**Kick-off: painting robot arm for spray booths**

Our customers build paint lines. We supply the spray gun with the robot; they bolt it to the booth floor and program the strokes. They need a six-axis arm that paints panels and housings evenly over two shifts a day. We plan 300 a year.

**Work**
- Payload 5 kg at the tool flange, with its centre of mass 100 mm in front of it.
- The wrist reaches 2.0 m horizontally from the robot's upright axis, and the robot swings through 270°.
- The gun bends 80° away from the arm's line in any direction, and rolls ±270°.
- The gun crosses a panel 1.5 m from the upright axis at 2 m/s.
- It returns to a taught point within 1 mm.
- If power fails, the arm stays where it is.

**Surroundings**
- The booth holds solvent vapour (zone 1) and paint mist. Nothing electrical on the robot may ignite the vapour. Clean compressed air is at hand.
- The wrist is sealed to IP54.

**Interfaces**
- Tool flange to ISO 9409-1-40-4-M6.
- The control cabinet stands outside the booth. It takes 400 V, three-phase, and may draw 5 kW at peak. Its cables reach the robot near the floor, from behind.
- Three air lines and one paint line come from the booth and must reach the gun.

**Limits**
- Floor space 900 × 750 mm, connectors included.
- Mass 700 kg at most, since the robot comes in through the booth door on a light crane.

**How we build**
We are a foundry and machine shop. This volume won't carry permanent metal moulds for the large pieces. Fitters build each robot by hand with one hoist, so heavy groups must be finished on the bench before they are lifted.

# The design

**Reach, and where the motors sit**

1. *Arm lengths.* I take 1,000 mm from shoulder to elbow and 1,220 mm from elbow to nose. The first wrist joint lies 25 mm beyond the nose and 120 mm above the elbow's line. With the vertical arm leaned 75° forward, the wrist reaches 1,000 × sin 75° + √(1,245² + 120²) = 2,217 mm.

2. *Both arms are driven from the shoulder.* A drive at the elbow is the simpler choice. Its motor and reducer weigh 22 kg, which adds 22 × 9.81 × 0.97 = 209 N m to axis 2 at full lean. So the drives of axes 2 and 3 face each other at the shoulder. The left one turns a 175 mm crank, and a 1,000 mm link works the horizontal arm's tail.

3. *What the link costs.* With the elbow opened 73° from square, the link's lever shrinks to 43.5 mm. At 850 N m it carries 850 / 0.0435 = 19.5 kN, against the 22 kN static rating of its needle bearings. The amplifier therefore holds axis 3 to 570 N m rated and 850 N m peak, and the controller keeps the elbow between 73° open and 64° shut.

**Holding the arm up within 700 kg**

4. *Springs, not a counterweight.* At 75° of lean the weight asks an estimated 531 N m. A counterweight 0.4 m behind the shoulder would need about 135 kg, which takes the robot over its limit. A spring strut inside the vertical arm pushes with 5 kN on a 100 mm lever, about 500 N m. A second strut helps the crank. If the arm's spring breaks, 531 N m still lies under the drive's 820. All six motors have brakes that close without power.

**Torque, axis by axis**

5. The main motors give 6.4 N m × 161 × 0.8 = 820 N m. At 3,000 rpm, 161:1 gives 112°/s.

| Axis | Needs | Has, rated |
|---|---|---|
| 1 | about 130 kg m² at full reach (estimate): full speed in 0.3 s | 820 N m |
| 2 | about 210 N m after its spring, leaned 50° back (estimate) | 820 N m |
| 3 | about 80 N m after its spring, arm raised (estimate) | 570 N m |
| 4, 5 | 5 × 9.81 × (0.072 + 2 × 0.171) = 20 N m for the payload | 40 N m |
| 6 | 4.9 N m with the load 100 mm off the roll axis | 8 N m |

Axis 1 turns on a crossed-roller ring of 380 mm. Its hollow reducer and a 4.5:1 gear pair leave the middle free for cables.

**Bending a gun 80° with a shaft through the bend**

6. *Two gimbals.* One joint bent by 88° leaves a push rod on a 38 mm arm a lever of 38 × cos 88° = 1.3 mm, and a universal joint can't turn at that angle. Two gimbals, 72 mm apart, take 44° each, and the lever stays at 27 mm. Toothed sectors share the bend in one plane, a rocker with two links in the other.

7. *Motors at the elbow.* Two 400 W motors turn ball screws of 4 mm lead, and two long rods push the wrist. Rods together bend it up and down; rods opposed bend it sideways. The hardest case is sideways at full bend: 50 N m / (2 × 16.2 mm) = 1,540 N a rod, within the 1,800 N limit. The third motor rolls the gun through a tube and two universal joints, one at each gimbal's centre.

**Keeping vapour from the motors**

8. *Purged rooms.* Flameproof casings round every motor and board would put more weight on the arm. I fill the rooms that hold them with clean air instead. Air goes to the wrist boot (60 l/min) and to both shoulder covers (100 l/min each), and all of it leaves through one outlet in the foot. Flow switches at the outlet and in the arm's line, and a pressure switch, drop motor and brake power after a large leak or a kink. They also work a purge relay in the cabinet, which cuts the boards' 24 V and their bus, since these would otherwise stay live in the vapour. Restart waits five minutes: 5 × 200 / 128 litres = 7.8 changes.

**Large pieces without permanent moulds**

9. *Sand castings.* Foot, bridge and crank are ductile iron; turret and shoulder housings are grey iron. Both arms, the rear housing and the covers are aluminium A356. Casting asks for draft of at least 1°, cores for the hollow rooms, and stock on machined faces. The vertical arm is a 240 × 232 mm box with walls of 6 mm or more. As a plain 6 mm box it sees about 4 MPa at 1,640 N m, so strength doesn't set the wall. A channel in its back, 54 mm wide at its mouth, takes the link.

10. *Small pieces.* Plates are laser cut and milled where they locate something. Pins, knuckles and wrist rings are 42CrMo4, turned or milled. The boot is moulded EPDM, which stands the ketones and esters of thinners but swells in xylene; the disposable sleeve keeps most spray off it, but its opening for the hoses lets mist in, so the boot's life in xylene has to be tested.

**Cables and hoses**

11. The main harness rises through a guard tube on axis 1, whose bushes leave 47 mm. A second harness, with screened cables, loops past shoulder and elbow through split glands, so it can be changed with its plugs on. The gun's paint and air hoses stay outside, in clamps along the arm, where a worn one is quickly replaced.

**Bought**

Motors, reducers, slewing ring, bearings, ball screws, universal joints, air and paint valves, glands, gun and disposable wrist sleeve.

**Making**

- Mill the seats of slewing ring and reducer in one set-up.
- Locate shoulder housings, gear lid and front arm with one round dowel hole and one slot each.
- Grind the shim under the turret to the gap measured on each robot, so that ring and reducer don't strain each other.
- Leak-test the first arm and cover castings, because their thin walls may be porous.
- Sort the wrist's bushes by bore in a gauge ring, pick their flanges by thickness for the gap that each one fills, and fit the barrels of rods and links to the pieces they turn in and on, for 0.02 mm of play at most.

**Assembly**

1. Anchor the foot; fit reducer and ring, then shim and turret.
2. Fit the centre gear, the lid with its bridge, and motor 1.
3. Build the struts in a spring compressor and pin them in their forks.
4. Build each shoulder housing with its drive on the bench, and bolt it on.
5. Add the vertical arm, and pin its strut where that is longest.
6. Build wrist and wrist drives on the bench, join them in the front arm, and bolt that to the rear housing.
7. Hoist this arm into the fork; fit elbow shaft and link.
8. Fit boards, valves and harnesses; close the covers, then fit boot, gun and sleeve.

For service, motor 1 lifts out under a roof lid, and a side hatch lets a grease gun at the ball screws.

**Check against the brief**

- Payload 5 kg: met on torque at every axis.
- Reach 2.0 m: met, 2.22 m. Swing 270°: met, 300°.
- Bend 80°: met, 88°.
- Roll ±270°: missed with the hoses on. The axis gives ±320°, but the gun hoses may bend on only 10 to 18 mm in the worst poses, and are wear parts. 6 mm PFA and 8 mm PU hoses kink at that, so their loop must be longer or end in swivels, worked out to each maker's least radius and then tested.
- 2 m/s at 1.5 m: met, 1.95 rad/s × 1.5 m = 2.9 m/s.
- Return within 1 mm: counts as missed where the load on the wrist reverses, until a test shows otherwise. With 0.04 mm of play in each pivot, an estimated 1.6 mm would add up at the flange. That is the price of a bending wrist with plain bushes. Pins, bushes and the barrels of rods and links are therefore matched for half the play, 1.6 / 2 = 0.8 mm. The 0.2 mm left is only 0.3 arcminutes at full reach, and cycloidal reducers commonly lose up to 1 arcminute, 0.64 mm. So the controller must also near each taught point from one side; whether the 0.2 mm then covers the main reducers' lost motion, and how long wear leaves the sum under 1 mm, has to be tested.
- Holding on power loss: brakes on all axes; to be tested.
- Vapour: missed so far, and then to be tested and certified. Losing the purge drops the power of motors, brakes and boards, but the battery's circuit on the measuring board and the purge switches stay live, and must be intrinsically safe for zone 1. To be worked out are the battery's current limit and potting, barriers in the cabinet, and a socket and leads that keep the switches apart from all other circuits. The plugs and sockets at the foot lie outside the purged rooms, so they must be changed for ones certified for zone 1.
- Wrist IP54: to be tested.
- ISO flange: met. Cables from behind, near the floor: met, at a plate on the back of the foot. Air and paint lines to the gun: met, through a coupling block on the arm.
- Even paint on panels and housings, over two shifts a day: to be tested.
- 400 V: met. 5 kW: to be tested, since the six motors add up to 7.2 kW and mustn't all peak together. The controller caps the cabinet's whole draw at 5 kW by slowing the turns between strokes, since a slowed stroke paints too thickly.
- Floor space: met, 778 × 660 mm with the sockets, which leaves 122 mm for the cables' plugs; higher up, the covers sweep a circle of about 760 mm. Mass: met, 607 kg.
- Weak spot: the link bearings have only 13 % in hand at the drive's peak, and the crank's spring can use that up when it pushes the same way: with the arm level, (850 + 104) / 0.0435 = 21.9 kN. The amplifier's peak for axis 3 must therefore come down by the spring's share, to about 740 N m.

The model that follows has neither the new hose loop nor the intrinsically safe circuits nor the zone 1 plugs yet. I hold back its release for these three, for axis 3's lower peak and for the test of return; the power cap is tested before the first delivery.

design.py (build123d, millimetres) builds the pieces and their assembly, and ends with product, the parts list, where each made piece names the folder of its shop programs. Its other words: bodies: what moves as one, the first standing still; joins: how the copies of a body hold; joints: a tree, each at 0 in the pose drawn; loops: pins that close a linkage; couples: gears, screws, belts and cables; springs: their two ends; order: each copy with the way it comes from, and how far; show: about six seconds of the product at work; stands: false if it is held, hung or bolted down; mounted: what a wall, door or bench holds; slings: cloth or cord fast to two bodies; yearly: how many are made in a year; spec: the ratings, loads, sizes and flows of such a product; drives: what moves each axis; tools: tool points with their payload; harnesses: wires and cables with their ends, holds and runs, cut to length. Part 1 of 6:

FILE: design.py
"""Six-axis spray painting robot: 5 kg, parallelogram arm of 1000 and 1220, flexible bending wrist."""

import math
from functools import cache

from build123d import *


# ---------------------------------------------------------------- axes and pose
SHOULDER_Z = 630
ARM_LENGTH = 1000
FORE_LENGTH = 1220
WRIST_RISE = 120  # the wrist's centre line above the elbow
TAIL = (-175, -8)  # the link's pins, from the elbow and from the shoulder alike
LEAN = 7.5  # axis 2, forward of the upright
DROOP = 19  # axis 3, under the horizontal
GIMBAL_OUT = 25  # first gimbal beyond the nose
GIMBAL_PITCH = 72  # from the first gimbal to the second
WRIST_BEND = 88  # axes 4 and 5; each of the two gimbals takes half
DRAFT = 1
GASKET_SHEET, GASKET = 2, 1.5  # as cut, and as squeezed
PRESS, BEARING_PRESS = 0.02, 0.01  # holes for dowels (m6), and seats of small bearings, are so much under size
SLIP, SLOT_PLAY = 0.02, 1  # a hole that slips over a dowel or shaft is so much over size, and the slot for a second dowel so much longer than wide
PLUG, ZERO_PIN = 14, 8  # grease plugs, and holes for the pin that sets an axis to its zero
FINE = 1.5  # pitch of the fine threads

FLOOR = Pos()
SHOULDER = Pos(0, 0, SHOULDER_Z)
ARM = SHOULDER * Rot(0, LEAN, 0)
CRANK = SHOULDER * Rot(0, DROOP, 0)
LINK = Pos((CRANK * Pos(TAIL[0], 0, TAIL[1])).position) * Rot(0, LEAN, 0)
FORE = Pos((ARM * Pos(0, 0, ARM_LENGTH)).position) * Rot(0, DROOP, 0)
WRIST = FORE * Pos(FORE_LENGTH + GIMBAL_OUT, 0, WRIST_RISE)
TIP = WRIST * Pos(GIMBAL_PITCH, 0, 0)
UP, DOWN, RIGHT, LEFT, FRONT, BACK = Rot(0, 0, 0), Rot(180, 0, 0), Rot(90, 0, 0), Rot(-90, 0, 180), Rot(90, 90, 0), Rot(90, -90, 0)
SIDES = ((-1, RIGHT), (1, LEFT))
ABOVE, BELOW = (Align.CENTER, Align.CENTER, Align.MIN), (Align.CENTER, Align.CENTER, Align.MAX)


def polar(pcd, count, start=0):
    return [(pcd / 2 * math.cos(math.radians(start + 360 * k / count)), pcd / 2 * math.sin(math.radians(start + 360 * k / count))) for k in range(count)]


def grid(us, vs):
    return [(u, v) for u in us for v in vs]


def both(v):
    return (-v, v)


def spots(frame, points, z=0):
    """Places on a face; z points out of it, as a screw's head does."""
    return [frame * Pos(u, v, z) for u, v in points]


# ---------------------------------------------------------------- foot and axis 1
FOOT_X, FOOT_Y = 750, 660
FOOT_FLOOR, FOOT_PLATE, FOOT_PAD = 20, 34, 40
DRUM_R, DRUM_TOP = 250, 176
ENTRY_X, ENTRY_Z, ENTRY_W, ENTRY_H = -365, 98, 256, 148
ENTRY_MOUTH = (206, 104)
ANCHORS = grid(both(325), both(280))  # for M20 floor anchors
LEVELLERS = grid(both(288), both(248))
ENTRY = Pos(ENTRY_X, 0, ENTRY_Z) * BACK
ENTRY_HOLES = grid((-116, 0, 116), both(63))
ENTRY_PLATE = 8
POWER_AT, SIGNAL_AT, PURGE_AT, SWITCH_AT, OUTLET_AT, EARTH_AT = (0, 0), (-62, 20), (-62, -28), (66, 22), (72, -28), (40, -38)
OUTLET_D = 32
FOOT_EARTH, SWING_ZERO = (-335, 0), (-215, -70)
POWER_HOLES = grid(both(20), both(20))
SLEW_D, SLEW_BORE, SLEW_H, SLEW_Z = 380, 210, 40, 152  # crossed roller ring RU297
SLEW_OUTER, SLEW_TAPPED = polar(350, 16, 11.25), polar(240, 16, 22.5)
SLEW_INNER = SLEW_TAPPED[::2]
CENTRING = [Rot(0, 0, angle) * Pos(DRUM_R, 0, SLEW_Z + 12) * FRONT for angle in (0, 120, 240)]  # set screws round its outer ring
CENTRING_SCREW = 40
SWING_D, SWING_SPIGOT, SWING_Z, SWING_OUT, SWING_RATIO = 250, 199, 117, 165, 35.75  # hollow reducer RV-100C
SWING_CASE, SWING_CARRIER, SWING_INPUT = polar(230, 8, 22.5), polar(134, 6), polar(77, 6)
SHIM, SHIM_D, TURRET_BORE = 3, 170, 94
STOP_PIN_AT, STOP_LUG, STOP_ANGLE = (-222, 0), (208, 238), 22  # the lug's radii, and half its angle
TURRET_X, TURRET_Y, TURRET_Z, LEDGE_Z, TURRET_TOP = 262, 132, 197, 218, 262
CHAMBER = (-135, 166, 122)  # gear chamber: from, to, half width
MODULE_1, CENTRE_TEETH, PINION_TEETH, GEAR_Z, GEAR_WIDTH = 2, 108, 24, 232, 18
MOTOR_1_X = MODULE_1 * (CENTRE_TEETH + PINION_TEETH) / 2
LID_FROM, LID = -170, 20
LID_TOP = TURRET_TOP + LID
LID_HOLES, LID_DOWELS = grid((-149,), (-112, -20, 112)) + grid((175,), both(75)), [(-149, -70), (215, 0)]
FILL_AT, DRAIN = (-100, -60), Pos(TURRET_X, 0, LEDGE_Z + 8) * FRONT
GUARD_D, GUARD_WALL, GUARD_LENGTH, GUARD_SEAL = 55, 2, 186, (55, 68, 8)
GUARD_LEAD = (54, 1.8)  # lead-in for the seal's lip: diameter and length
BRIDGE_X, BRIDGE_TOP, BRIDGE_WALL = (-56, 256), 495, 20
BRIDGE_BOLTS = [(-44, 305), (-44, 400), (-40, 482), (100, 485), (240, 482), (244, 372), (244, 305)]
BRIDGE_FEET, FOOT_GRIP = grid((-45, 245), both(90)), 11
TURRET_BOLTS, HOUSING_DOWELS = grid((-235, -185, -148, 185, 235), (240,)), grid(both(210), (240,))
DECK_GLAND, GLAND, GLAND_BORE = (29, -9), 36, 26.5
ROOF_AT, ROOF_LID, ROOF_MOUTH, ROOF_PLATE = Pos(MOTOR_1_X, 0), (156, 210), (138, 168), 8  # motor 1 lifts out here
ROOF_HOLES, CRANK_BUFFER = grid(both(68), both(95)), (-40, 75)
ENTRY_BAR, SILL_BAR, LINTEL_BAR, BAR_LENGTH = (0, -40), (20, 312), (20, 458), 100  # bars that the cables are tied to

# ---------------------------------------------------------------- shoulder, axes 2 and 3
CHEEK_Y, CHEEK_X, CHEEK_R, CHEEK_HUB = 150, 266, 196, 30
CHEEK_NECK, CHEEK_CORNER = (190, -16), -62
LEDGE_GAP = 0.2  # under each housing, so that its dowels alone set its height
CHEEK_WINDOW = (90, 385, 220, 130)  # x, z, length, height
EYE_Y, EYE_SEAT, EYE_BOSS = 136, 212, 50
COVER_WALL, COVER_BOTTOM, COVER_X, COVER_SKIRT = 5, -410, 272, 62
DOME_R, HUB_R, HUB_FOOT, HUB_TOP = 200, 108, 168, 198
COVER_LIP = 9  # sealing land on the housing
FOAM_SHEET, FOAM, LIMITER_D = 6, 4, 16  # the covers' gaskets as cut and as squeezed, and the rings that the screws clamp
RIB_HALF, RIB_TOP = 86, 218
COVER_SCREWS, COVER_SEAT = [(0, 166), (-215, -230), (215, -230)], 78
END_TOP, END_RISE, END_FLANGE = 550, 56, 6
END_NOTCH = (40, 20)  # lets the link by
END_SCREWS = grid(both(141), (255, 345, 435, 525))
END_SLOPE = Pos(0, END_TOP - SHOULDER_Z - 4, END_FLANGE) * Rot(-math.degrees(math.atan2(END_RISE - END_FLANGE, 44)), 0, 0)
SLOPE_SCREWS = spots(END_SLOPE, grid(both(96), (-16,)))
RV_D, RV_SPIGOT, RV_OUT, RV_FLANGE, RV_RATIO = 223, 189, 160, 20, 161  # flat cycloidal reducer
RV_CASE = polar(206, 12, 15)
RV_CARRIER = [p for start in (-24, 0, 24) for p in polar(118, 3, start)]
MOTOR_SIDE, MOTOR_LENGTH, MOTOR_SPIGOT, MOTOR_SHAFT, MOTOR_HOLES = 130, 154, 110, 22, polar(145, 4, 45)
INPUT_END, INPUT_SEAT = 62, 58  # from the motor's face: the end of the reducer's input gear, and the seat of its screw
MOTOR_SOCKETS = ((-25, 95), (25, 95))  # across and along the motor: power, resolver
ADAPTER, ADAPTER_PLUGS, O_RING, O_RING_SEAT = 18, grid((0,), both(76)), 2, 2.7
MOTOR_Y = CHEEK_Y + RV_FLANGE + ADAPTER
ROOT_PLATE, ROOT_BEARING = 20, (160, 200, 20)
ROOT_SEAT_D = ROOT_BEARING[1] + 0.04  # G7
CRANK_FACE, CRANK_GRIP, CRANK_LUG = 66, 30, (118, 39)
ARM_ZERO, CRANK_ZERO, DOME_NOZZLE, TURRET_EARTH = (70, 135), (-135, -6), (60, 780), (80, 295)
SCREEN_EARTH, FLOW_AT, FLOW_HOLES = (170, 480), (-110, 505), grid(both(25), (0,))  # on the left housing
BUFFERS = [(177, 524), (-183, 549)]  # stops of axis 2, 2.5 degrees past its range
TAIL_BUFFER, ROOT_BUFFER, ELBOW_BUFFER = (-130, 467), (-15, 164), (7, 0, 815)  # stop axis 3 at -37.5 degrees, and the elbow at 66 and -74
BUFFER_LENGTH, POST_LENGTH, POST_RECESS = 28, 63, 15
EYE_THREAD, EYE_SHANK, EYE_RISE, EYE_BORE, EYE_D = 16, 27, 30.5, 35, 63  # DIN 580 M16

# ---------------------------------------------------------------- balancers of axes 2 and 3: two spring struts
DECK_PAD, FORK_RISE, FORK_BASE, FORK_SIZE, FORK_HOLES = BRIDGE_TOP + 3, 26, 6, (76, 38), grid(both(30), (0,))
STRUT_FEET = [Pos(8, -56, DECK_PAD), Pos(-222, 37.5, TURRET_TOP)]  # their forks, on the bridge and on the turret
SPRING_PIN = (14, 520)  # in the vertical arm
STUD_ANGLE = -18  # on the crank, between two groups of its screws
CRANK_STUD, CRANK_BOLTS = polar(110, 1, STUD_ANGLE)[0], Rot(0, 0, STUD_ANGLE + 60)
STUD_PILOT, STUD_SINK = (24, 18), 2
STRUT_BUSH, STRUT_SHOULDER, STRUT_PLAY, CIRCLIP = (25, 28, 20), 32, 0.2, (23.9, 1.3)  # the groove is DIN 471's
STRUT_EYE_R, STRUT_SEAT, STRUT_STEP, STRUT_NOSE, STRUT_THREAD = 19, 28, 32, 48, 24  # seats of spring, tube and rod, from the pin
STRUT_TUBE, STRUT_ROD, PISTON, GUIDE_THREAD, RELIEF = (30, 4), (16, 102), 50, 12, 3.15
STRUT_SPANS = (627, 453)  # between the pins, with the piston on its guide: just over the most that the robot asks
STRUT_SPRINGS = [(10, 53, 40.5, 650), (8.5, 50, 29.5, 450)]  # wire, outer diameter, active coils, free length
TROUGH = STRUT_FEET[1] * Pos(0, 0, FORK_RISE) * Rot(0, 40.7, 0)  # the crank's strut at its lowest, where it passes the bridge

# ---------------------------------------------------------------- vertical arm and link
ARM_BACK, ARM_FRONT, ARM_HALF, ARM_WALL = -114, 126, 116, 6
ARM_FOOT, ARM_SEAM, ARM_FLOOR, ARM_TOP = 195, 248, 560, 795
LAP_Y, LAP_LEAD = 102, 2
LAP_SCREWS = grid((-96, -66, -36, 44, 74, 104), (222,))
CHANNEL_HALF, CHANNEL_FLOOR = 27, -11
CHANNEL_STEP = 8  # its right wall makes room for the balancer
FORK_R, FORK_IN, FORK_OUT, FORK_BOSS = 44, 85, 104, 72
HOSE_HOLE, HOSE_HOLE_D = (27, 832), 36
CAP_HOLES, CAP = polar(72, 4, 45), 6
ELBOW_BEARING = (25, 47, 15)  # taper roller 32005
ELBOW_SEAL, ELBOW_HALF, ELBOW_FLANGE = (32, 47, 7), 90, (82, 3)
ELBOW_HUB, ELBOW_BORE, CUP_Y = 62, 40, 39
CUP_SEAT_D = ELBOW_BEARING[1] - 0.03  # P7
PANEL_AT, PANEL_W, PANEL_H, PANEL = (6, 677), 244, 204, 10
PANEL_HOLES = grid(both(109), both(54)) + grid(both(82), both(87))
PANEL_WINDOW = (190, 152)
PANEL_Y = ARM_HALF + GASKET + PANEL
PORT_X, VALVE_ROWS = -57, (-48, -20, 8, 36)
PORTS = grid((PORT_X - 10, PORT_X + 10), [row + d for row in VALVE_ROWS[:3] for d in both(7)] + [VALVE_ROWS[3] + 7])
VALVE_HOLES = grid((PORT_X - 23, PORT_X + 23), VALVE_ROWS)
VALVE_FOOT = 6.5
PROCESS_BOARD, PROCESS_AT = (90, 110), (35, 0)
MEASURING_BOARD, MEASURING_AT, CELL_AT = (110, 150), (-140, 385), (40, 20)
STANDOFF = 10
FILTER_AT, FILTER_TILT = (46, -8), 18
REGULATORS = [(-68, 22), (62, -12)]
REGULATOR_HOLES = polar(70, 2, 45)
UNION_AT = (8, 44)  # pilot air for the paint regulator
STRAINER_AT, STRAINER_HOLES = (-6, -42), grid((0,), both(34))
TOP_GLAND, FOOT_GLAND, GROMMET_AT = Pos(45, -42, ARM_TOP - 2) * Rot(0, 30, 0), (50, 42), (50, 4)
ARM_LID_AT, ARM_LID, ARM_LID_SHEET, ARM_LID_HOLES = Pos(ARM_FRONT - 3, 0, 460) * FRONT, (200, 300), 5, grid(both(88), (-125, 0, 125))
HAND_HOLE = (both(50), (-50, 80))  # under that lid
ARM_PLUG = Pos(81, -ARM_HALF, ARM_SEAM + 9) * RIGHT
ARM_EARTH = Pos(-50, CHANNEL_HALF + ARM_WALL, 725) * LEFT
BRACKET_HOLES = grid((30, 70), (87,))
LINK_TUBE, LINK_WALL, LINK_FROM, LINK_TO, LINK_PLUG = (50, 25), 2.5, 165, 890, 30
LINK_EYE_R, LINK_BEARING, LINK_SPACER = 28, (20, 37, 18), 3  # sealed needle bearing NA4904
EYE_SEAT_D = LINK_BEARING[1] - 0.02  # N7
EYE_FACE_D, TONGUE = 46, 19.4  # the eyes are faced to their bearings' width, and their tongues milled to enter any tube
LUG_IN, LUG_OUT, PIN_HEAD = LINK_BEARING[2] / 2 + LINK_SPACER, 25, 3

# ---------------------------------------------------------------- horizontal arm
HOUSE_HALF, HOUSE_BOTTOM, HOUSE_TOP, HOUSE_WALL, JOINT_X = 82, 55, 217, 5, 298
BACK_SLANT, BACK_X = 15, -178
BACK_FACE = Pos(BACK_X, 0, (HOUSE_BOTTOM + HOUSE_TOP) / 2) * Rot(0, BACK_SLANT, 0) * BACK
BACK_LID, BACK_MOUTH, BACK_HOLES = (160, 160), (132, 136), grid(both(73), (-66, 0, 66))
KEEL_HALF, KEEL_DROP, TAIL_Z = 62, 50, 30
KEEL_GLAND = Rot(0, 29.7, 0) * Pos(-100, 0, -47) * Rot(-DRAFT, 0, 0) * Pos(0, -35) * DOWN
KEEL_BEND, KEEL_RISE, KEEL_CAP = 36, 38, 10  # the angled gland that lays the harness along the keel toward the elbow
KEEL_MOUTH = Pos(KEEL_BEND, 0, KEEL_RISE) * FRONT
TAIL_HOLES, TAIL_DOWELS = grid((TAIL[0] - 14, TAIL[0] + 14), both(34)), grid(TAIL[:1], both(34))
HOUSE_EARTH = BACK_FACE * Pos(57, 30, -16)
SYNC_PAD = (both(28), (HOUSE_BOTTOM + 10, HOUSE_BOTTOM + 31))
JOINT_FLANGE, JOINT_HOLES, JOINT_DOWELS = 14, grid(both(75), (74, 102, 162, 190)), grid(both(75), (132,))
HATCH_X, HATCH_Z, HATCH_W, HATCH = 178, 156, 74, 8
HATCH_HOLES = grid((HATCH_X - 29, HATCH_X + 29), (150,))
STEADY_SCREWS, STEADY_D = grid((127,), (90, 124)), 16
HOUSE_PLUG, *SIDE_PLUGS = [Pos(x, -HOUSE_HALF, z) * RIGHT for x, z in ((150, 196), (145, 130), (145, 93))]
PAINT_VALVE_AT, PAINT_VALVE_HOLES = Pos(0, 0, HOUSE_TOP) * Rot(DRAFT, 0, 0) * Pos(32, -42), grid(both(34), (0,))
# x, half width, bottom, top, chamfer below, chamfer above
FRONT_ROWS = [(JOINT_X + JOINT_FLANGE, 67, 56, 204, 14, 14), (1110, 54, 51, 162, 12, 12), (1150, 55, 51, 165, 12, 14), (1186, 61, 49, 184, 16, 24), (1204, 62, 49, 184, 16, 24), (FORE_LENGTH, 60, 54, 181, 16, 22)]
FRONT_WALL, NOSE_BORE, NOSE_HOLES = 5, 110, grid(both(44), both(44))
GREASE_PLUG, NOSE_PLUG = (1150, 131), Pos(1164, 57, 99) * LEFT
CLAMP_X, CLAMP_Y, CLAMP_RISE, CLAMP_BORE, CLAMP_SEAT, CLAMP_HOLES = 895, -20, 36, 19, 33, grid((0,), both(17))
TOP_CLAMPS = [Pos(0, 0, HOUSE_TOP) * Rot(-DRAFT, 0, 0) * Pos(x, y) * Rot(0, 0, turn) for x, y, turn in ((-78, 46, -25), (286, 34, -10))]
SIDE_CLAMPS = [Pos(-5, ARM_HALF, 335) * LEFT * Rot(0, 0, 90), Pos(-48, ARM_HALF, 800) * Rot(math.degrees(math.atan2(ARM_HALF - FORK_OUT, 150)), 0, 0) * LEFT * Pos(0, 38) * Rot(0, 0, 40)]

# ---------------------------------------------------------------- wrist drives
SCREW_Y, SCREW_Z, SCREW_D, SCREW_LEAD, STROKE = 35, 95, 16, 4, 62
GUIDE_Z, STAY_Z, GUIDE_D, GUIDE_SEAT = 129, 72, 12, 5  # two guide rods over the screws, and a third one as a stay under them
BLOCK_X, BLOCK, BULKHEAD, BULKHEAD_HALF = 103, 57, 12, 66
BLOCK_BOTTOM, BLOCK_TOP, BLOCK_WEB = SCREW_Z - 32, GUIDE_Z + 9, 12
BULKHEAD_X = JOINT_X - BULKHEAD
BULKHEAD_HOLES = grid(both(59), (78, 186))
THRUST_BEARING = (10, 26, 8)
THRUST_LAND = 23.5  # lets a socket onto the nut
RETAINER_HOLES = grid((-54, -16, 16, 54), (SCREW_Z,))
SMALL_SIDE, SMALL_LENGTH, SMALL_SPIGOT, SMALL_HOLES = 60, 145, 50, polar(70, 4, 45)
GEARBOX_LENGTH, GEARBOX_RATIO, GEARBOX_HOLES = 71, 10, polar(52, 4, 45)
MODULE_6, WHEEL_TEETH, TURN_TEETH, BACKLASH_6 = 1.25, 47, 33, 0.02
GEARBOX_Z = WRIST_RISE + MODULE_6 * (WHEEL_TEETH + TURN_TEETH) / 2
NUT_D, NUT_FLANGE, NUT_BODY, NUT_HOLES = 28, 10, 26, polar(38, 4, 45)  # DIN 69051
CARRIAGE_X, CARRIAGE = 214, 40  # its rear face, at half stroke
QUILL_D, QUILL_X, QUILL_NOSE = 22, CARRIAGE_X + NUT_BODY + 1, JOINT_X + STROKE / 2 + 1
PINCH_AT, QUILL_GROOVE = (-13, CARRIAGE - 6.5), (19.8, 4.6)
ROD_BALL, ROD_SOCKET, ROD_TUBE = 12, 10, (14, 4.5)  # a rod buckles at 4700 N
JAW_X, JAW_D, JAW_HUB, JAW_GAP = JOINT_X + 14, 40, 17, 16  # jaw coupling of the turn shaft
PIPE_AT, PIPE_D, PIPE_FROM = (-42, 144), 8, 20  # takes the purge air to the wrist
FEED_HOSE, RETURN_HOSE, DOME_HOSE = 6, 10, 4

# ---------------------------------------------------------------- wrist
PLAY, LAPPED = 0.02, 0.01  # of the wrist's pivots, whose pieces are matched, and of its sectors and preloaded bought joints
PIVOT, PIVOT_SEAT = 6, 8  # pins, and their flanged bushes
RING_SIDE, RING_TOP, RING_KEEL, RING_BAR, RING_WIDTH = 28, 31, 25, 6, 12  # the first three to the inside
KNUCKLE_LENGTH, KNUCKLE_CUP, KNUCKLE_HALF, KNUCKLE_BORE, KNUCKLE_HOLES = 40, 17, RING_SIDE - 1, 21, polar(34, 4, 45)
HORN, HORN_HALF, HORN_SLOT, HORN_PIN, SLEEVE_D = 24, 15, 7.7, 5, 7
LINK_BARREL, LINK_HEAD, LINK_FLAT = 9, 11.6, 3.2
HORN_BORE = HORN_PIN + 0.015
SWIVEL = (4, 14, 7)
ROCKER_GAP = SWIVEL[2] + 0.1  # between the jaws that take a ball
ROCKER_BALL, ROCKER_Y, ROCKER_NECK, ROCKER = 19.5, 33, 17, 10
ROD_Y, ROD_Z, TRUNNION, TRUNNION_COLLAR = 22.5, -38, 7, 9
TRUNNION_ROOT, TRUNNION_CORNER = 5, 0.3  # fillets at the lug, and at the collar
SECTOR_MODULE, SECTOR_TEETH = 1, 72
MIDDLE_R, MIDDLE, LUG_HALF = 47, 12, 8
SHAFT_D, YOKE_D, YOKE_FLOOR, YOKE_PIN, YOKE, CROSS_PIN = 10, 20, 13, 19, 24, 4
BASE_BEARING, PILOT = (10, 22, 6), 2
COLLAR_D, COLLAR_END, BOOT_WALL, NOSE_D, NOSE_LENGTH = NOSE_BORE - 0.06, -12.4, 1, 56, 22
CUFF_BORE, CUFF_D, NOSE_BARE, BOOT_FOLD, BOOT_RIBS = 55, 60, 3, 20, (3, 28, 53)
FLANGE_BEARING = (30, 42, 7)
FLANGE_X = KNUCKLE_LENGTH + NOSE_LENGTH + 9
FLANGE_HOLES, FLANGE_DOWEL = polar(40, 4, 45), polar(40, 1, 90)  # ISO 9409-1-40-4-M6
GUN_X, GUN_LENGTH = FLANGE_X + 62, 125
GUN_PORTS, GUN_EARTH = grid((14, 40), both(14)), Pos(60, 0, 22)
# x, centre height, half width, half height, depth of the folds
SLEEVE_ROWS = [(1160, 108, 84, 92, 3), (1220, 103, 90, 104, 5), (1290, 97, 88, 104, 6), (1370, 96, 86, 101, 6), (1440, 106, 78, 88, 5), (1500, 119, 62, 70, 4), (1536, 123, 43, 49, 2), (1554, 120, 25, 25, 0)]


# ================================================================ features
def drill(places, d, depth):
    with Locations(*places):
        Cylinder(d / 2, depth, align=BELOW, mode=Mode.SUBTRACT)


def dowel_seats(frame, points, d, depth):
    """A hole for the first of two dowels, and for the second a slot that points at the first."""
    (u0, v0), (u1, v1) = points
    drill([frame * Pos(u0, v0)], d + SLIP, depth)
    with BuildSketch(Plane(frame * Pos(u1, v1))) as slot:
        SlotCenterToCenter(SLOT_PLAY, d + SLIP, rotation=math.degrees(math.atan2(v1 - v0, u1 - u0)))
    extrude(slot.sketch, -depth, mode=Mode.SUBTRACT)


def boss(places, d, height):
    with Locations(*places):
        Cylinder(d / 2, height, align=ABOVE)


def block(xs, ys, zs, mode=Mode.ADD):
    with Locations((sum(xs) / 2, sum(ys) / 2, sum(zs) / 2)):
        Box(abs(xs[1] - xs[0]), abs(ys[1] - ys[0]), abs(zs[1] - zs[0]), mode=mode)


def outline(corners, at=UP):
    """A sketch through corners (u, v) or (u, v, radius)."""
    with BuildSketch() as sketch:
        points = [c[:2] for c in corners]
        turning = sum(a[0] * b[1] - b[0] * a[1] for a, b in zip(points, points[1:] + points[:1]))
        Polygon(*(points if turning > 0 else points[::-1]), align=None)
        for u, v, radius in (c for c in corners if len(c) == 3):
            fillet(sketch.vertices().sort_by_distance((u, v, 0))[0], radius)
    return at * sketch.sketch


def mirrored(corners, k=0):
    """Half an outline, and its mirror image in u (k = 0) or v (k = 1)."""
    return corners + [(*c[:k], -c[k], *c[k + 1:]) for c in corners[::-1]]


def oblong(us, vs, radius, at=UP):
    with BuildSketch() as sketch:
        with Locations((sum(us) / 2, sum(vs) / 2)):
            RectangleRounded(abs(us[1] - us[0]), abs(vs[1] - vs[0]), radius)
    return at * sketch.sketch


def panel(size, radius, at=UP):
    return oblong(both(size[0] / 2), both(size[1] / 2), radius, at)


def disc(d, at=UP):
    with BuildSketch() as sketch:
        Circle(d / 2)
    return at * sketch.sketch


def turned(profile, at=UP, mode=Mode.ADD):
    """Revolves corners (diameter, z) or (diameter, z, radius) about the z axis of a place."""
    revolve(outline([(c[0] / 2, *c[1:]) for c in profile], at * RIGHT), Axis(at), mode=mode)


def corner_holes(size, inset=5):
    return grid(both(size[0] / 2 - inset), both(size[1] / 2 - inset))


def gear_outline(module, teeth, backlash, at=UP):
    """Involute teeth of 20 degrees, with a tooth on +x."""
    pitch, angle = module * teeth / 2, math.radians(20)
    base, root, tip = pitch * math.cos(angle), pitch - 1.25 * module, pitch + module
    involute = lambda a: math.tan(a) - a
    half = lambda r: (math.pi * module / 2 - backlash) / (2 * pitch) + involute(angle) - involute(math.acos(min(base / r, 1)))
    start = max(base, root)
    p = lambda r, side, n=0: (r * math.cos(2 * math.pi * n / teeth + side * half(r)), r * math.sin(2 * math.pi * n / teeth + side * half(r)))
    with BuildLine() as tooth:
        for side in (-1, 1):
            ThreePointArc(p(start, side), p(pitch, side), p(tip, side))
            if start > root:
                Line(p(root, side), p(start, side))
        ThreePointArc(p(tip, -1), p(tip, 0), p(tip, 1))
        Line(p(root, 1), p(root, -1, 1))
    with BuildSketch() as sketch:
        make_face([Rot(0, 0, 360 * k / teeth) * edge for k in range(teeth) for edge in tooth.edges()])
    return at * sketch.sketch


def faceted(facets, inset, radius, under=0):
    """A convex body on z = 0, symmetric in x: each facet is three points of its plane."""
    points = [Vector(p) for facet in facets for p in facet]
    middle = Vector(0, sum(p.Y for p in points) / len(points), 0)
    with BuildPart() as body:
        block(both(600), both(700), (-40, 400))
        for facet in facets:
            for side in ((1,) if facet[0][0] == -facet[1][0] else (1, -1)):
                a, b, c = (Vector(side * x, y, z) for x, y, z in facet)
                normal = (b - a).cross(c - a).normalized()
                normal = normal if normal.dot(a - middle) > 0 else -normal
                split(bisect_by=Plane(a - normal * inset, z_dir=normal), keep=Keep.BOTTOM)
        fillet(body.edges().filter_by(lambda e: e.center().Z > -39), radius)
        split(bisect_by=Plane.XY.offset(-under), keep=Keep.TOP)
    return body.part


# ================================================================ foot and axis 1
@cache
def foot_outside():
    with BuildPart() as foot:
        extrude(panel((FOOT_X, FOOT_Y), 62), FOOT_PLATE, taper=2)
        with BuildSketch() as drum:
            Circle(DRUM_R)
            with Locations((ENTRY_X / 2 - 4.5, 0)):
                Rectangle(-ENTRY_X + 9, ENTRY_W + 20)
            fillet(drum.vertices().filter_by(lambda v: -DRUM_R < v.X < 0), 30)
        extrude(amount=DRUM_TOP, taper=2)
        fillet(foot.edges().group_by(Axis.Z)[-1].filter_by(lambda e: e.center().X > ENTRY_X), 5)
        with Locations(*grid(both(FOOT_X / 2 - 65), both(FOOT_Y / 2 - 65))):
            Cone(60, 57, FOOT_PAD, align=ABOVE)
        for x, y in LEVELLERS:
            extrude(outline([(-13, 10), (13, 10), (8, 150), (-8, 150)], Rot(0, 0, math.degrees(math.atan2(y, x))) * Pos(225, 0, 0) * FRONT), 133)
            extrude(outline([(DRUM_R, 151), (360, 151), (360, FOOT_PAD + 1)], Rot(0, 0, math.degrees(math.atan2(y, x))) * RIGHT), 14, both=True, mode=Mode.SUBTRACT)
    return foot.part


@cache
def foot_room():
    with BuildPart() as room:
        turned([(0, FOOT_FLOOR), (436, FOOT_FLOOR, 10), (428, 128, 10), (310, 128, 10), (280, 97, 5), (0, 97)])
        extrude(panel(ENTRY_MOUTH, 14, ENTRY), -172)
    return room.part


def make_foot():
    with BuildPart() as foot:
        add(foot_outside())
        add(foot_room(), mode=Mode.SUBTRACT)
        extrude(oblong(both(ENTRY_W / 2 + 14), (FOOT_FLOOR - ENTRY_Z, DRUM_TOP), 12, ENTRY), 20, mode=Mode.SUBTRACT)
        top = [Pos(0, 0, DRUM_TOP)]
        for d, floor in ((SLEW_D + 0.2, SLEW_Z), (304, SLEW_Z - 5), (SWING_D + 4, SWING_Z), (SWING_SPIGOT, 90)):
            drill(top, d, DRUM_TOP - floor)
        drill(spots(UP, SLEW_OUTER, SLEW_Z), 12, 30)
        drill(spots(UP, SWING_CASE, SWING_Z), 10, 25)
        drill(CENTRING, 10, DRUM_R - SLEW_D / 2 + 1)
        drill(CENTRING, 11, DRUM_R - SLEW_D / 2 - 20)
        drill(spots(UP, ANCHORS, FOOT_PAD), 22, FOOT_PAD)
        drill(spots(UP, LEVELLERS, FOOT_PAD), 16, FOOT_PAD)
        drill(spots(UP, [STOP_PIN_AT], DRUM_TOP), 20 - 2 * PRESS, 22)
        drill(spots(UP, [SWING_ZERO], DRUM_TOP), ZERO_PIN, 12)
        drill(spots(UP, [FOOT_EARTH], DRUM_TOP), 6, 30)
        drill(spots(ENTRY, ENTRY_HOLES), 8, 16)
    return foot.part


def make_entry_plate():
    with BuildPart() as plate:
        extrude(panel((ENTRY_W, ENTRY_H), 10), ENTRY_PLATE)
        for points, d in ((ENTRY_HOLES, 9), ([POWER_AT], 41), (POWER_HOLES, 4), ([SIGNAL_AT, PURGE_AT], 20), ([OUTLET_AT], OUTLET_D), ([SWITCH_AT], 10), ([EARTH_AT, ENTRY_BAR], 6)):
            drill(spots(UP, points, ENTRY_PLATE), d, ENTRY_PLATE)
    return plate.part


def frame_gasket(size, radius, mouth, mouth_radius, holes, d):
    with BuildPart() as gasket:
        extrude(panel(size, radius), GASKET_SHEET)
        extrude(panel(mouth, mouth_radius), GASKET_SHEET, mode=Mode.SUBTRACT)
        drill(spots(UP, holes, GASKET_SHEET), d, GASKET_SHEET)
    return gasket.part


def make_entry_gasket():
    return frame_gasket((ENTRY_W, ENTRY_H), 10, ENTRY_MOUTH, 14, ENTRY_HOLES, 9)


def stop_lug():
    """Its two ends meet the stop pin's tyre 3 degrees past the range of axis 1."""
    far = 2 * STOP_LUG[1]
    with BuildSketch(Plane.XY.offset(TURRET_Z)) as sketch:
        Circle(STOP_LUG[1])
        Circle(STOP_LUG[0], mode=Mode.SUBTRACT)
        Polygon((0, 0), *[polar(2 * far, 1, a)[0] for a in both(STOP_ANGLE)], align=None, mode=Mode.INTERSECT)
        fillet(sketch.vertices(), 3)
    return sketch.sketch


@cache
def turret_outside(stock=0):
    """With stock on its top, its ledges and the floor of its gear chamber."""
    top = Pos(0, 0, TURRET_TOP + 3)
    with BuildPart() as turret:
        with BuildSketch(Plane.XY.offset(TURRET_Z)):
            RectangleRounded(2 * TURRET_X + 4, 2 * CHEEK_Y, 8)
            Circle(SLEW_D / 2 + 16)
        extrude(amount=LEDGE_Z - TURRET_Z, taper=2)
        extrude(stop_lug(), DRUM_TOP + 3 - TURRET_Z, taper=2)
        extrude(oblong(both(TURRET_X), both(TURRET_Y + 5), 4, Pos(0, 0, LEDGE_Z)), TURRET_TOP + stock - LEDGE_Z, taper=DRAFT)
        if stock:
            extrude(oblong(both(TURRET_X - 4), both(CHEEK_Y - 1), 4, Pos(0, 0, LEDGE_Z)), stock, taper=2)
        extrude(oblong(CHAMBER[:2], both(CHAMBER[2] + 1.5), 50, top), LEDGE_Z + stock - top.position.Z, taper=1.5, mode=Mode.SUBTRACT)
        for xs, ys in (*grid([(-240, -165)], ((-100, 14), (61, 100))), *grid([(184, 244)], ((-96, -19), (19, 96)))):
            extrude(oblong(xs, ys, 14, top), LEDGE_Z - top.position.Z, taper=2, mode=Mode.SUBTRACT)
    return turret.part


def fork_seat(at):
    drill(spots(at, FORK_HOLES), 8, 15)
    drill([at], 10 - PRESS, 12)


def make_turret():
    """The shoulder housings are bolted on, not cast on"""
    with BuildPart() as turret:
        add(turret_outside())
        seat = SLEW_Z + SLEW_H
        turned([(0, TURRET_Z), (284, TURRET_Z), (284, seat), (SLEW_BORE - 0.14, seat), (SLEW_BORE - 0.14, seat - 8), (SHIM_D, seat - 8), (SHIM_D, SWING_OUT + SHIM), (0, SWING_OUT + SHIM)])
        drill([Pos(0, 0, LEDGE_Z)], TURRET_BORE, 60)
        drill(spots(UP, SLEW_INNER, LEDGE_Z), 13.5, 30)
        drill(spots(UP, SWING_CARRIER, LEDGE_Z), 13.5, 60)
        drill(spots(UP, LID_HOLES, TURRET_TOP), 8, 18)
        drill(spots(UP, LID_DOWELS, TURRET_TOP), 10 - PRESS, 16)
        fork_seat(STRUT_FEET[1])
        drill(spots(UP, [SWING_ZERO], LEDGE_Z), ZERO_PIN, LEDGE_Z - TURRET_Z)
        drill([DRAIN], PLUG - 1.5, TURRET_X - CHAMBER[1] + 2)
        drill([DRAIN], PLUG, 14)
        drill([Pos(x, s * TURRET_Y, z) * way for s, way in SIDES for x, z in HOUSING_DOWELS], 10 - PRESS, 16)
        drill([Pos(x, s * TURRET_Y, z) * way for s, way in SIDES for x, z in TURRET_BOLTS], 12, 24)
        for s in both(1):
            block(both(TURRET_X + 1), (s * TURRET_Y, s * CHEEK_Y), (LEDGE_Z, TURRET_TOP), Mode.SUBTRACT)
    return turret.part


def make_carrier_shim():
    """Ground to the gap that is measured on each robot, so that the turret rests on the slewing ring and the reducer's bearings aren't strained."""
    with BuildPart() as shim:
        extrude(disc(SHIM_D), SHIM)
        drill([Pos(0, 0, SHIM)], TURRET_BORE, SHIM)
        drill(spots(UP, SWING_CARRIER, SHIM), 13.5, SHIM)
    return shim.part


def make_centre_gear():
    with BuildPart() as gear:
        extrude(gear_outline(MODULE_1, CENTRE_TEETH, 0.08), GEAR_WIDTH)
        drill([Pos(0, 0, GEAR_WIDTH)], 68, GEAR_WIDTH)
        chamfer(gear.edges().filter_by(GeomType.CIRCLE).filter_by(lambda e: e.is_closed), 0.5)
        drill(spots(UP, SWING_INPUT, GEAR_WIDTH), 6.6, GEAR_WIDTH)
    return gear.part


def keyed_pinion(module, teeth, width, hub, length, bore, key, key_top, backlash=0.08):
    with BuildPart() as pinion:
        extrude(gear_outline(module, teeth, backlash), width)
        turned([(0, width), (hub, width), (hub, length - 0.5), (hub - 1, length), (0, length)])
        drill([Pos(0, 0, length)], bore, length)
        block((0, key_top), both(key / 2), (0, length), Mode.SUBTRACT)  # DIN 6885
    return pinion.part


def make_swing_pinion():
    return keyed_pinion(MODULE_1, PINION_TEETH, GEAR_WIDTH + 3, 38, 38, MOTOR_SHAFT, 6, 13.8)


def make_gear_lid(stock=0):
    """Its sides are milled flush with the turret's. Lid, bridge and shoulder housings are bedded in flange sealant."""
    with BuildPart() as lid:
        extrude(oblong((LID_FROM, TURRET_X - 2), both(TURRET_Y + 2), 2), LID)
        block(both(TURRET_X), both(TURRET_Y + stock), (0, LID), Mode.INTERSECT)
        top = Pos(0, 0, LID)
        drill([top], GUARD_D + 0.1, LID)
        drill([top * Pos(MOTOR_1_X, 0)], MOTOR_SPIGOT, LID)
        drill(spots(top * Pos(MOTOR_1_X, 0), MOTOR_HOLES), 8, LID)
        for points, d in ((LID_HOLES + BRIDGE_FEET, 9), ([FILL_AT], PLUG)):
            drill(spots(top, points), d, LID)
        dowel_seats(top, LID_DOWELS[::-1], 10, LID)
        drill(spots(DOWN, BRIDGE_FEET), 15, LID - FOOT_GRIP)
    return lid.part


def tube(d, wall, length):
    with BuildPart() as piece:
        turned([(d - 2 * wall, 0), (d, 0), (d, length), (d - 2 * wall, length)])
    return piece.part


def make_guard_tube():
    """The centre gear's lip seal runs on its ground outside (DIN 3760), and goes on over the lower end."""
    bore, (tip, lead) = GUARD_D - 2 * GUARD_WALL, GUARD_LEAD
    with BuildPart() as guard:
        turned([(bore, 0), (tip, 0), (GUARD_D, lead), (GUARD_D, GUARD_LENGTH), (bore, GUARD_LENGTH)])
    return guard.part


def make_edge_bush():
    """Rounds each end of the guard tube for the cables."""
    seat = GUARD_D - 2 * GUARD_WALL + 0.1
    with BuildPart() as bush:
        turned([(seat - 4, -10), (seat - 1, -10), (seat, -9.5), (seat, 0), (GUARD_D - 0.4, 0), (GUARD_D - 0.4, 4), (seat - 4, 4, 3.5)])
    return bush.part


def trough(wall=0):
    """A round-bottomed notch in the bridge's rear edge."""
    depth = 31 + wall
    with BuildPart() as notch:
        extrude(outline(mirrored([(depth, depth - 4, depth - 1), (-30, depth + 7)], 1), TROUGH * Pos(0, 0, 170)), 200)
    return notch.part


@cache
def bridge_outside(stock=0):
    """With stock, as it is cast: its sides and feet are not yet milled."""
    with BuildPart() as bridge:
        extrude(oblong(BRIDGE_X, both(TURRET_Y + 5.5), 1.5, Pos(0, 0, LID_TOP - 3)), BRIDGE_TOP - LID_TOP + 3, taper=DRAFT)
        extrude(oblong((BRIDGE_X[0] - 5, BRIDGE_X[1] + 5), (LID_TOP - 40, BRIDGE_TOP), 26, RIGHT), CHEEK_Y, both=True, mode=Mode.INTERSECT)
        if not stock:
            block(both(300), both(TURRET_Y), (LID_TOP, BRIDGE_TOP), Mode.INTERSECT)
        extrude(outline([(-33, -78, 5), (55, -78), (55, 16), (4, 16, 20), (4, -34, 5), (-33, -34, 5)], Pos(0, 0, BRIDGE_TOP)), DECK_PAD - BRIDGE_TOP + stock, taper=2)
        extrude(panel((ROOF_LID[0] - 1, ROOF_LID[1]), 8, ROOF_AT * Pos(0, 0, BRIDGE_TOP)), DECK_PAD - BRIDGE_TOP + min(stock, 0.4), taper=2)
        extrude(panel(ROOF_MOUTH, 10, ROOF_AT * Pos(0, 0, DECK_PAD + 4)), -BRIDGE_WALL - 8, taper=1.5, mode=Mode.SUBTRACT)
        add(trough(), mode=Mode.SUBTRACT)
    return bridge.part


@cache
def bridge_room():
    with BuildPart() as room:
        extrude(oblong((BRIDGE_X[0] + BRIDGE_WALL + 2, BRIDGE_X[1] - BRIDGE_WALL - 2), (LID_TOP - 20, BRIDGE_TOP - BRIDGE_WALL), 12, RIGHT), TURRET_Y + 10, both=True)
        add(trough(12), mode=Mode.SUBTRACT)
    return room.part


def make_bridge():
    """Roofs the purged room of motor 1, ties the shoulder housings and carries the fork of the arm's balancer."""
    with BuildPart() as bridge:
        add(bridge_outside())
        add(bridge_room(), mode=Mode.SUBTRACT)
        drill([Pos(x, s * TURRET_Y, z) * way for s, way in SIDES for x, z in BRIDGE_BOLTS], 8, 19)
        fork_seat(STRUT_FEET[0])
        drill([Pos(*DECK_GLAND, DECK_PAD)], GLAND, 30)
        drill(spots(Pos(0, 0, LID_TOP) * DOWN, BRIDGE_FEET), 8, 17)
        drill(spots(ROOF_AT, ROOF_HOLES, DECK_PAD), 8, 30)
    return bridge.part


def make_roof_lid():
    with BuildPart() as lid:
        extrude(panel(ROOF_LID, 8), ROOF_PLATE)
        drill(spots(UP, ROOF_HOLES, ROOF_PLATE), 9, ROOF_PLATE)
        drill(spots(UP, [CRANK_BUFFER], ROOF_PLATE), 8, ROOF_PLATE)
    return lid.part


def make_roof_gasket():
    return frame_gasket(ROOF_LID, 8, ROOF_MOUTH, 10, ROOF_HOLES, 9)


# ================================================================ shoulder
CHEEK = CHEEK_Y - TURRET_Y


def cheek_outline(inset=0, wider=0):
    with BuildSketch() as sketch:
        Circle(CHEEK_R - inset)
        x, bottom = CHEEK_X - inset + wider, LEDGE_Z - SHOULDER_Z + inset - wider
        right = [(x, bottom), (x, CHEEK_CORNER - 0.6 * (inset + wider)), (CHEEK_NECK[0] - inset, CHEEK_NECK[1] - 0.6 * inset)]
        Polygon(*right, *[(-u, v) for u, v in right[::-1]], align=None)
    return sketch.sketch


@cache
def cheek_outside(wider=0):
    """z = 0 is the outer face, and y points up."""
    with BuildPart() as cheek:
        extrude(cheek_outline(wider=wider + 1), -CHEEK, taper=1.5)
        inner = Pos(0, 0, -CHEEK)
        with BuildPart(mode=Mode.PRIVATE) as rim:
            turned([(2 * CHEEK_R - 1.2, -CHEEK), (2 * CHEEK_R - 3, -CHEEK_HUB, 3), (2 * CHEEK_R - 36, -CHEEK_HUB, 3), (2 * CHEEK_R - 42, -CHEEK)])
            split(bisect_by=Plane((0, CHEEK_NECK[1], -CHEEK), z_dir=(0, 1, 0.5)), keep=Keep.TOP)
        add(rim.part)
        turned([(0, -CHEEK), (250, -CHEEK), (240, -CHEEK_HUB, 3), (0, -CHEEK_HUB)])
        for angle in (5, 48, 132, 175):
            extrude(oblong((112, CHEEK_R - 10), both(7), 3, inner * Rot(0, 0, angle)), CHEEK - CHEEK_HUB + 2, taper=8)
        extrude(oblong(both(EYE_BOSS / 2), (CHEEK_R - 26, EYE_SEAT + 4), 4), -CHEEK_HUB - 0.5, taper=1.5)
    return cheek.part

def shoulder_housing(side):
    """side: -1 right, 1 left; the two are drilled from one casting."""
    flat = lambda points: [(-side * x, z - SHOULDER_Z) for x, z in points]
    with BuildPart() as cheek:
        add(cheek_outside())
        block(both(CHEEK_X), (LEDGE_Z + LEDGE_GAP - SHOULDER_Z, EYE_SEAT), (-40, 0), Mode.INTERSECT)
        drill([UP], RV_SPIGOT + 0.08, CHEEK_HUB)
        drill(spots(UP, RV_CASE), 8, 18)
        drill(spots(UP, COVER_SCREWS), 8, CHEEK + 0.5)
        drill(spots(UP, flat(TURRET_BOLTS)), 13.5, CHEEK)
        drill(spots(UP, flat(BRIDGE_BOLTS)), 9, CHEEK)
        dowel_seats(UP, flat(HOUSING_DOWELS), 10, CHEEK)
        drill(spots(UP, flat(BUFFERS + [TAIL_BUFFER] * (side > 0))), 12, CHEEK)
        drill(spots(UP, flat([DOME_NOZZLE])), 5, 8)
        x, z = CRANK_ZERO if side > 0 else ARM_ZERO
        drill([Pos(-side * x, z, -CHEEK) * DOWN], ZERO_PIN, 10)
        extrude(panel(CHEEK_WINDOW[2:], 25, Pos(*flat([CHEEK_WINDOW[:2]])[0])), -CHEEK, mode=Mode.SUBTRACT)
        drill([Pos(0, EYE_SEAT, EYE_Y - CHEEK_Y) * LEFT], EYE_THREAD, EYE_SHANK + 3)
        drill([Pos(s * CHEEK_X, z - SHOULDER_Z, y - CHEEK_Y) * way for s, way in ((1, FRONT), (-1, BACK)) for y, z in END_SCREWS if y > 0], 6, 12)
        drill(spots(UP, flat([SILL_BAR] + [LINTEL_BAR, TURRET_EARTH, SCREEN_EARTH] * (side > 0))), 6, 12)
        if side > 0:
            drill(spots(Pos(*flat([MEASURING_AT])[0]), corner_holes(MEASURING_BOARD)), 3, 8)
            drill(spots(Pos(*flat([FLOW_AT])[0]), FLOW_HOLES), 4, 10)
    return cheek.part


def make_right_housing():
    return shoulder_housing(-1)


def make_left_housing():
    return shoulder_housing(1)


@cache
def cover_body(inset=0, under=0):
    """Dome, apron and rib of a side cover; z points away from the robot, y up."""
    skirt, low, fold = COVER_X - 4, COVER_BOTTOM, (DOME_R - 4, -12, COVER_SKIRT)
    corner = (skirt, -60, COVER_SKIRT)
    apron = [((COVER_X, 0, 0), (COVER_X, low, 0), corner),
             ((COVER_X, -58, 0), corner, fold),
             (fold, corner, (RIB_HALF, -82, HUB_FOOT)),
             (corner, (skirt, low, COVER_SKIRT), (RIB_HALF, low, HUB_FOOT)),
             ((1, low, HUB_FOOT + 8), (-1, low, HUB_FOOT + 8), (0, 0, HUB_FOOT + 8)),
             ((1, 20, 0), (-1, 20, 0), (0, 10, 100)),
             ((1, low, 0), (-1, low, 0), (0, low + 6, HUB_FOOT))]
    rib = [((RIB_HALF + 2, low, HUB_FOOT), (RIB_HALF + 2, 0, HUB_FOOT), (RIB_HALF - 6, low, RIB_TOP)),
           ((1, -118, RIB_TOP), (-1, -118, RIB_TOP), (0, -68, HUB_TOP)),
           ((1, -118, RIB_TOP), (-1, -118, RIB_TOP), (0, low, RIB_TOP)),
           ((1, -345, RIB_TOP), (-1, -345, RIB_TOP), (0, low, HUB_TOP - 6)),
           ((1, -20, 0), (-1, -20, 0), (0, -30, HUB_TOP)),
           ((1, low + 1, 0), (-1, low + 1, 0), (0, low + 7, HUB_FOOT))]
    with BuildPart() as body:
        turned([(0, -under), (2 * (DOME_R - inset) + under / 8, -under), (2 * (DOME_R - 4 - inset), COVER_SKIRT + 4 - 0.3 * inset, 40 - inset),
                (2 * (HUB_R + 12 - 0.9 * inset), HUB_FOOT + 2 - 0.5 * inset, 6 + inset), (2 * (HUB_R + 2 - 0.7 * inset), HUB_TOP - inset, 14 - inset), (0, HUB_TOP - inset)], Rot(0, 0, -90))
        add(faceted(apron, inset, 14 - inset, under))
        add(faceted(rib, inset, 14 - inset, under))
    return body.part


@cache
def cover_outside():
    with BuildPart() as cover:
        add(cover_body())
        with Locations(*spots(UP, COVER_SCREWS, COVER_SEAT)):
            Cone(11, 18, 70, align=ABOVE, mode=Mode.SUBTRACT)
    return cover.part


@cache
def cover_room():
    with BuildPart() as room:
        add(cover_body(COVER_WALL, 5))
        extrude(Pos(0, 0, -6) * (panel((900, 900), 5) - cheek_outline(COVER_LIP)), 9, mode=Mode.SUBTRACT)
        for place in spots(UP, COVER_SCREWS):
            turned([(0, -1), (18, -1), (21, COVER_SEAT - 14), (31, COVER_SEAT - 5), (46, COVER_SEAT + 70), (0, COVER_SEAT + 70)], place, Mode.SUBTRACT)
    return room.part


def make_side_cover():
    """Its rim is milled flat."""
    with BuildPart() as cover:
        add(cover_outside())
        add(cover_room(), mode=Mode.SUBTRACT)
        drill(spots(UP, COVER_SCREWS, COVER_SEAT), 9, COVER_SEAT)
    return cover.part


def make_cover_gasket():
    """Closed-cell EPDM sponge. Squeezed by a third it asks 900 N of the three screws, and it follows the rim by 1 either way."""
    tab = LIMITER_D / 2 + 5
    with BuildPart() as gasket:
        extrude(cheek_outline(-5), FOAM_SHEET)
        block(both(300), (COVER_BOTTOM, 300), (0, FOAM_SHEET), Mode.INTERSECT)
        extrude(cheek_outline(12), FOAM_SHEET, mode=Mode.SUBTRACT)
        for x, y in COVER_SCREWS:
            extrude(oblong(both(tab), (y - tab, DOME_R - 2), 10) if x == 0 else oblong((x - math.copysign(tab, x), math.copysign(CHEEK_X, x)), (y - tab, y + tab), 10), FOAM_SHEET)
        drill(spots(UP, COVER_SCREWS, FOAM_SHEET), LIMITER_D, FOAM_SHEET)
    return gasket.part


@cache
def end_bulge(inset=0, under=0):
    """y = 0 is the shoulder's height."""
    top, low = END_TOP - SHOULDER_Z - 4, COVER_BOTTOM + 6
    return faceted([((132, top, END_FLANGE), (132, low, END_FLANGE), (88, low, END_RISE)),
                    ((1, top, END_FLANGE), (-1, top, END_FLANGE), (0, -128, END_RISE)),
                    ((1, low, END_FLANGE), (-1, low, END_FLANGE), (0, low + 16, END_RISE)),
                    ((1, low, END_RISE), (-1, low, END_RISE), (0, top, END_RISE))], inset, 10 - inset, under)


@cache
def end_outside():
    top = END_TOP - SHOULDER_Z
    with BuildPart() as cover:
        extrude(outline([(-CHEEK_Y, COVER_BOTTOM, 6), (CHEEK_Y, COVER_BOTTOM, 6), (CHEEK_Y, top - 14, 10), (CHEEK_Y - 16, top, 10), (16 - CHEEK_Y, top, 10), (-CHEEK_Y, top - 14, 10)]), END_FLANGE, taper=3)
        add(end_bulge(0, -END_FLANGE))
        extrude(oblong(both(END_NOTCH[0] / 2 + 1), (top - END_NOTCH[1] - 1, top + 20), 8, Pos(0, 0, 30)), -30, taper=2, mode=Mode.SUBTRACT)
    return cover.part


@cache
def end_room():
    with BuildPart() as room:
        add(end_bulge(COVER_WALL, -2.5))
        extrude(room.faces().sort_by(Axis.Z)[0], END_FLANGE)
    return room.part


def make_end_cover():
    with BuildPart() as cover:
        add(end_outside())
        add(end_room(), mode=Mode.SUBTRACT)
        drill(spots(Pos(0, -SHOULDER_Z), END_SCREWS, END_FLANGE), 6.6, END_FLANGE)
        drill(SLOPE_SCREWS, 5, COVER_WALL + 1)
    return cover.part


def buffer_sleeve(length):
    """Its screw clamps it solid; the tyre sits on it."""
    with BuildPart() as sleeve:
        turned([(13, 0), (29, 0), (30, 0.5), (30, length - 0.5), (29, length), (13, length)])
    return sleeve.part


def make_buffer_sleeve():
    return buffer_sleeve(BUFFER_LENGTH)


def make_buffer_post():
    with BuildPart() as post:
        add(buffer_sleeve(POST_LENGTH))
        drill([Pos(0, 0, POST_LENGTH)], 20, POST_RECESS)
    return post.part


def make_motor_adapter():
    """Closes the reducer's grease room, with an O-ring in the chamfer of each spigot's seat. Grease goes in at the lower plug, and out at the upper one."""
    with BuildPart() as adapter:
        turned([(RV_SPIGOT + 2 * O_RING_SEAT, 0), (RV_D - 1, 0), (RV_D, 0.5), (RV_D, ADAPTER - 0.5), (RV_D - 1, ADAPTER), (MOTOR_SPIGOT + 2 * O_RING_SEAT, ADAPTER),
                (MOTOR_SPIGOT, ADAPTER - O_RING_SEAT), (MOTOR_SPIGOT, 8), (RV_SPIGOT, 8), (RV_SPIGOT, O_RING_SEAT)])
        drill(spots(UP, RV_CASE, ADAPTER), 9, ADAPTER)
        drill(spots(UP, MOTOR_HOLES, ADAPTER), 8, ADAPTER)
        drill(spots(UP, ADAPTER_PLUGS, ADAPTER), PLUG, ADAPTER)
    return adapter.part


def root_outline():
    radius = -ARM_BACK
    with BuildSketch() as sketch:
        Circle(radius)
        Polygon((radius, 0), (ARM_FRONT - 2, ARM_FOOT), (ARM_FRONT - 2, ARM_SEAM - 0.5), (ARM_BACK + 2, ARM_SEAM - 0.5), (ARM_BACK + 2, ARM_FOOT), (-radius, 0), align=None)
    return sketch.sketch


def root_plate(side):
    """A side plate of the vertical arm's root; z = 0 is its right face, and the arm stands on the step of its inner one."""
    step = LAP_Y - ARM_HALF + ROOT_PLATE
    with BuildPart() as plate:
        extrude(root_outline(), -ROOT_PLATE)
        block(both(150), (ARM_FOOT, ARM_SEAM), (-step, 0) if side > 0 else (-ROOT_PLATE, step - ROOT_PLATE), Mode.SUBTRACT)
        lap = -step if side > 0 else step - ROOT_PLATE
        chamfer(plate.edges().filter_by(Axis.X).sort_by_distance((0, ARM_SEAM, lap))[0], LAP_LEAD)
        drill(spots(UP, LAP_SCREWS), 11, ROOT_PLATE)
        drill([Pos(x, z, -ROOT_PLATE) * DOWN for x, z in LAP_SCREWS] if side > 0 else spots(UP, LAP_SCREWS), 18, 7.5)
    return plate.part


def make_drive_plate():
    with BuildPart() as plate:
        add(root_plate(-1))
        drill([UP], 60, ROOT_PLATE)
        drill(spots(UP, [ARM_ZERO]), ZERO_PIN, ROOT_PLATE)
        drill(spots(UP, RV_CARRIER), 11, ROOT_PLATE)
        drill([Pos(x, z, -ROOT_PLATE) * DOWN for x, z in RV_CARRIER], 18, 10)
    return plate.part


def make_bearing_plate():
    """It slides on its bearing, so the arm's root sets its place and puts no thrust on the reducers. The ring is fixed with retaining compound once the lap screws are tight."""
    with BuildPart() as plate:
        add(root_plate(1))
        turned([(0, 0), (ROOT_SEAT_D + 2, 0), (ROOT_SEAT_D, -1), (ROOT_SEAT_D, 1 - ROOT_PLATE), (ROOT_SEAT_D + 2, -ROOT_PLATE), (0, -ROOT_PLATE)], mode=Mode.SUBTRACT)
        drill(spots(UP, [ROOT_BUFFER]), 12, ROOT_PLATE)
    return plate.part


@cache
def crank_outside():
    web = ARM_HALF - ROOT_PLATE - 4
    with BuildPart() as crank:
        with BuildSketch(Plane.XZ.offset(-web)):
            Circle(90)
            with Locations(TAIL):
                Circle(30)
            Polygon((-34, 82), (TAIL[0] - 11, TAIL[1] + 27), (TAIL[0] - 9, TAIL[1] - 28), (-27, -85), align=None)
            with Locations(CRANK_LUG):  # lands on its buffer at 62.5 degrees
                Circle(16)
            Polygon((86, -10), (CRANK_LUG[0] + 11, CRANK_LUG[1] - 11), (CRANK_LUG[0] + 2, CRANK_LUG[1] + 15.5), (62, 62), align=None)
        extrude(amount=web - CRANK_FACE, taper=2)
        turned([(0, 0), (54, 0), (40, CRANK_FACE - LUG_IN), (0, CRANK_FACE - LUG_IN)], Pos(TAIL[0], CRANK_FACE, TAIL[1]) * RIGHT)
    return crank.part


def make_crank():
    with BuildPart() as crank:
        add(crank_outside())
        turned([(0, ARM_HALF - 25), (168, ARM_HALF - 25), (168, ARM_HALF - ROOT_PLATE), (RV_OUT, ARM_HALF - ROOT_PLATE), (RV_OUT, ARM_HALF - 1), (RV_OUT - 2, ARM_HALF), (0, ARM_HALF)], LEFT)
        inner = Pos(0, CRANK_FACE, 0) * RIGHT
        drill([inner], 60, 50)
        drill(spots(inner * CRANK_BOLTS, RV_CARRIER), 11, 50)
        drill(spots(inner * CRANK_BOLTS, RV_CARRIER), 18, ARM_HALF - CRANK_FACE - CRANK_GRIP)
        drill(spots(inner, [CRANK_ZERO]), ZERO_PIN, 50)
        for d, depth in ((STRUT_SHOULDER + 2, 0), (STUD_PILOT[0], STUD_PILOT[1] + 0.5), (12, STUD_PILOT[1] + 20)):
            drill(spots(inner, [CRANK_STUD]), d, STUD_SINK + depth)
        pin = [Pos(TAIL[0], LUG_IN, TAIL[1]) * RIGHT]
        drill(pin, LINK_BEARING[0], 27)
        drill(pin, 10, 46)
    return crank.part


def pin(d, length, lead=0.5):
    with BuildPart() as piece:
        turned([(0, 0), (d - 2 * lead, 0), (d, lead), (d, length - lead), (d - 2 * lead, length), (0, length)])
    return piece.part


# ================================================================ balancers, all
EYE_ROOM = STRUT_BUSH[2] + 2 * STRUT_PLAY
JOURNAL = STRUT_BUSH[0] - 0.02
STUD_COLLAR = CRANK_FACE + STUD_SINK - STRUT_FEET[1].position.Y - EYE_ROOM / 2
PIN_COLLAR = ARM_HALF + STRUT_FEET[0].position.Y - EYE_ROOM / 2
ROD_THREAD = 16


def threaded_end(d, pitch, shoulder, tip):
    """Corners of a male thread, from the relief at its shoulder to its tip."""
    way, root = math.copysign(1, tip - shoulder), round(d - 1.5 * pitch, 1)
    return [(root, shoulder), (root, shoulder + way * RELIEF), (d, shoulder + way * RELIEF), (d, tip - way), (d - 2, tip)]


def clipped_journal(start, end):
    """Corners of a journal with a circlip's groove, and a taper that lifts the strut's piston off its guide as it goes in."""
    root, width = CIRCLIP
    return [(JOURNAL, start), (JOURNAL, end), (root, end), (root, end + width), (JOURNAL, end + width), (JOURNAL, end + 3), (JOURNAL - 3, end + 6), (0, end + 6)]
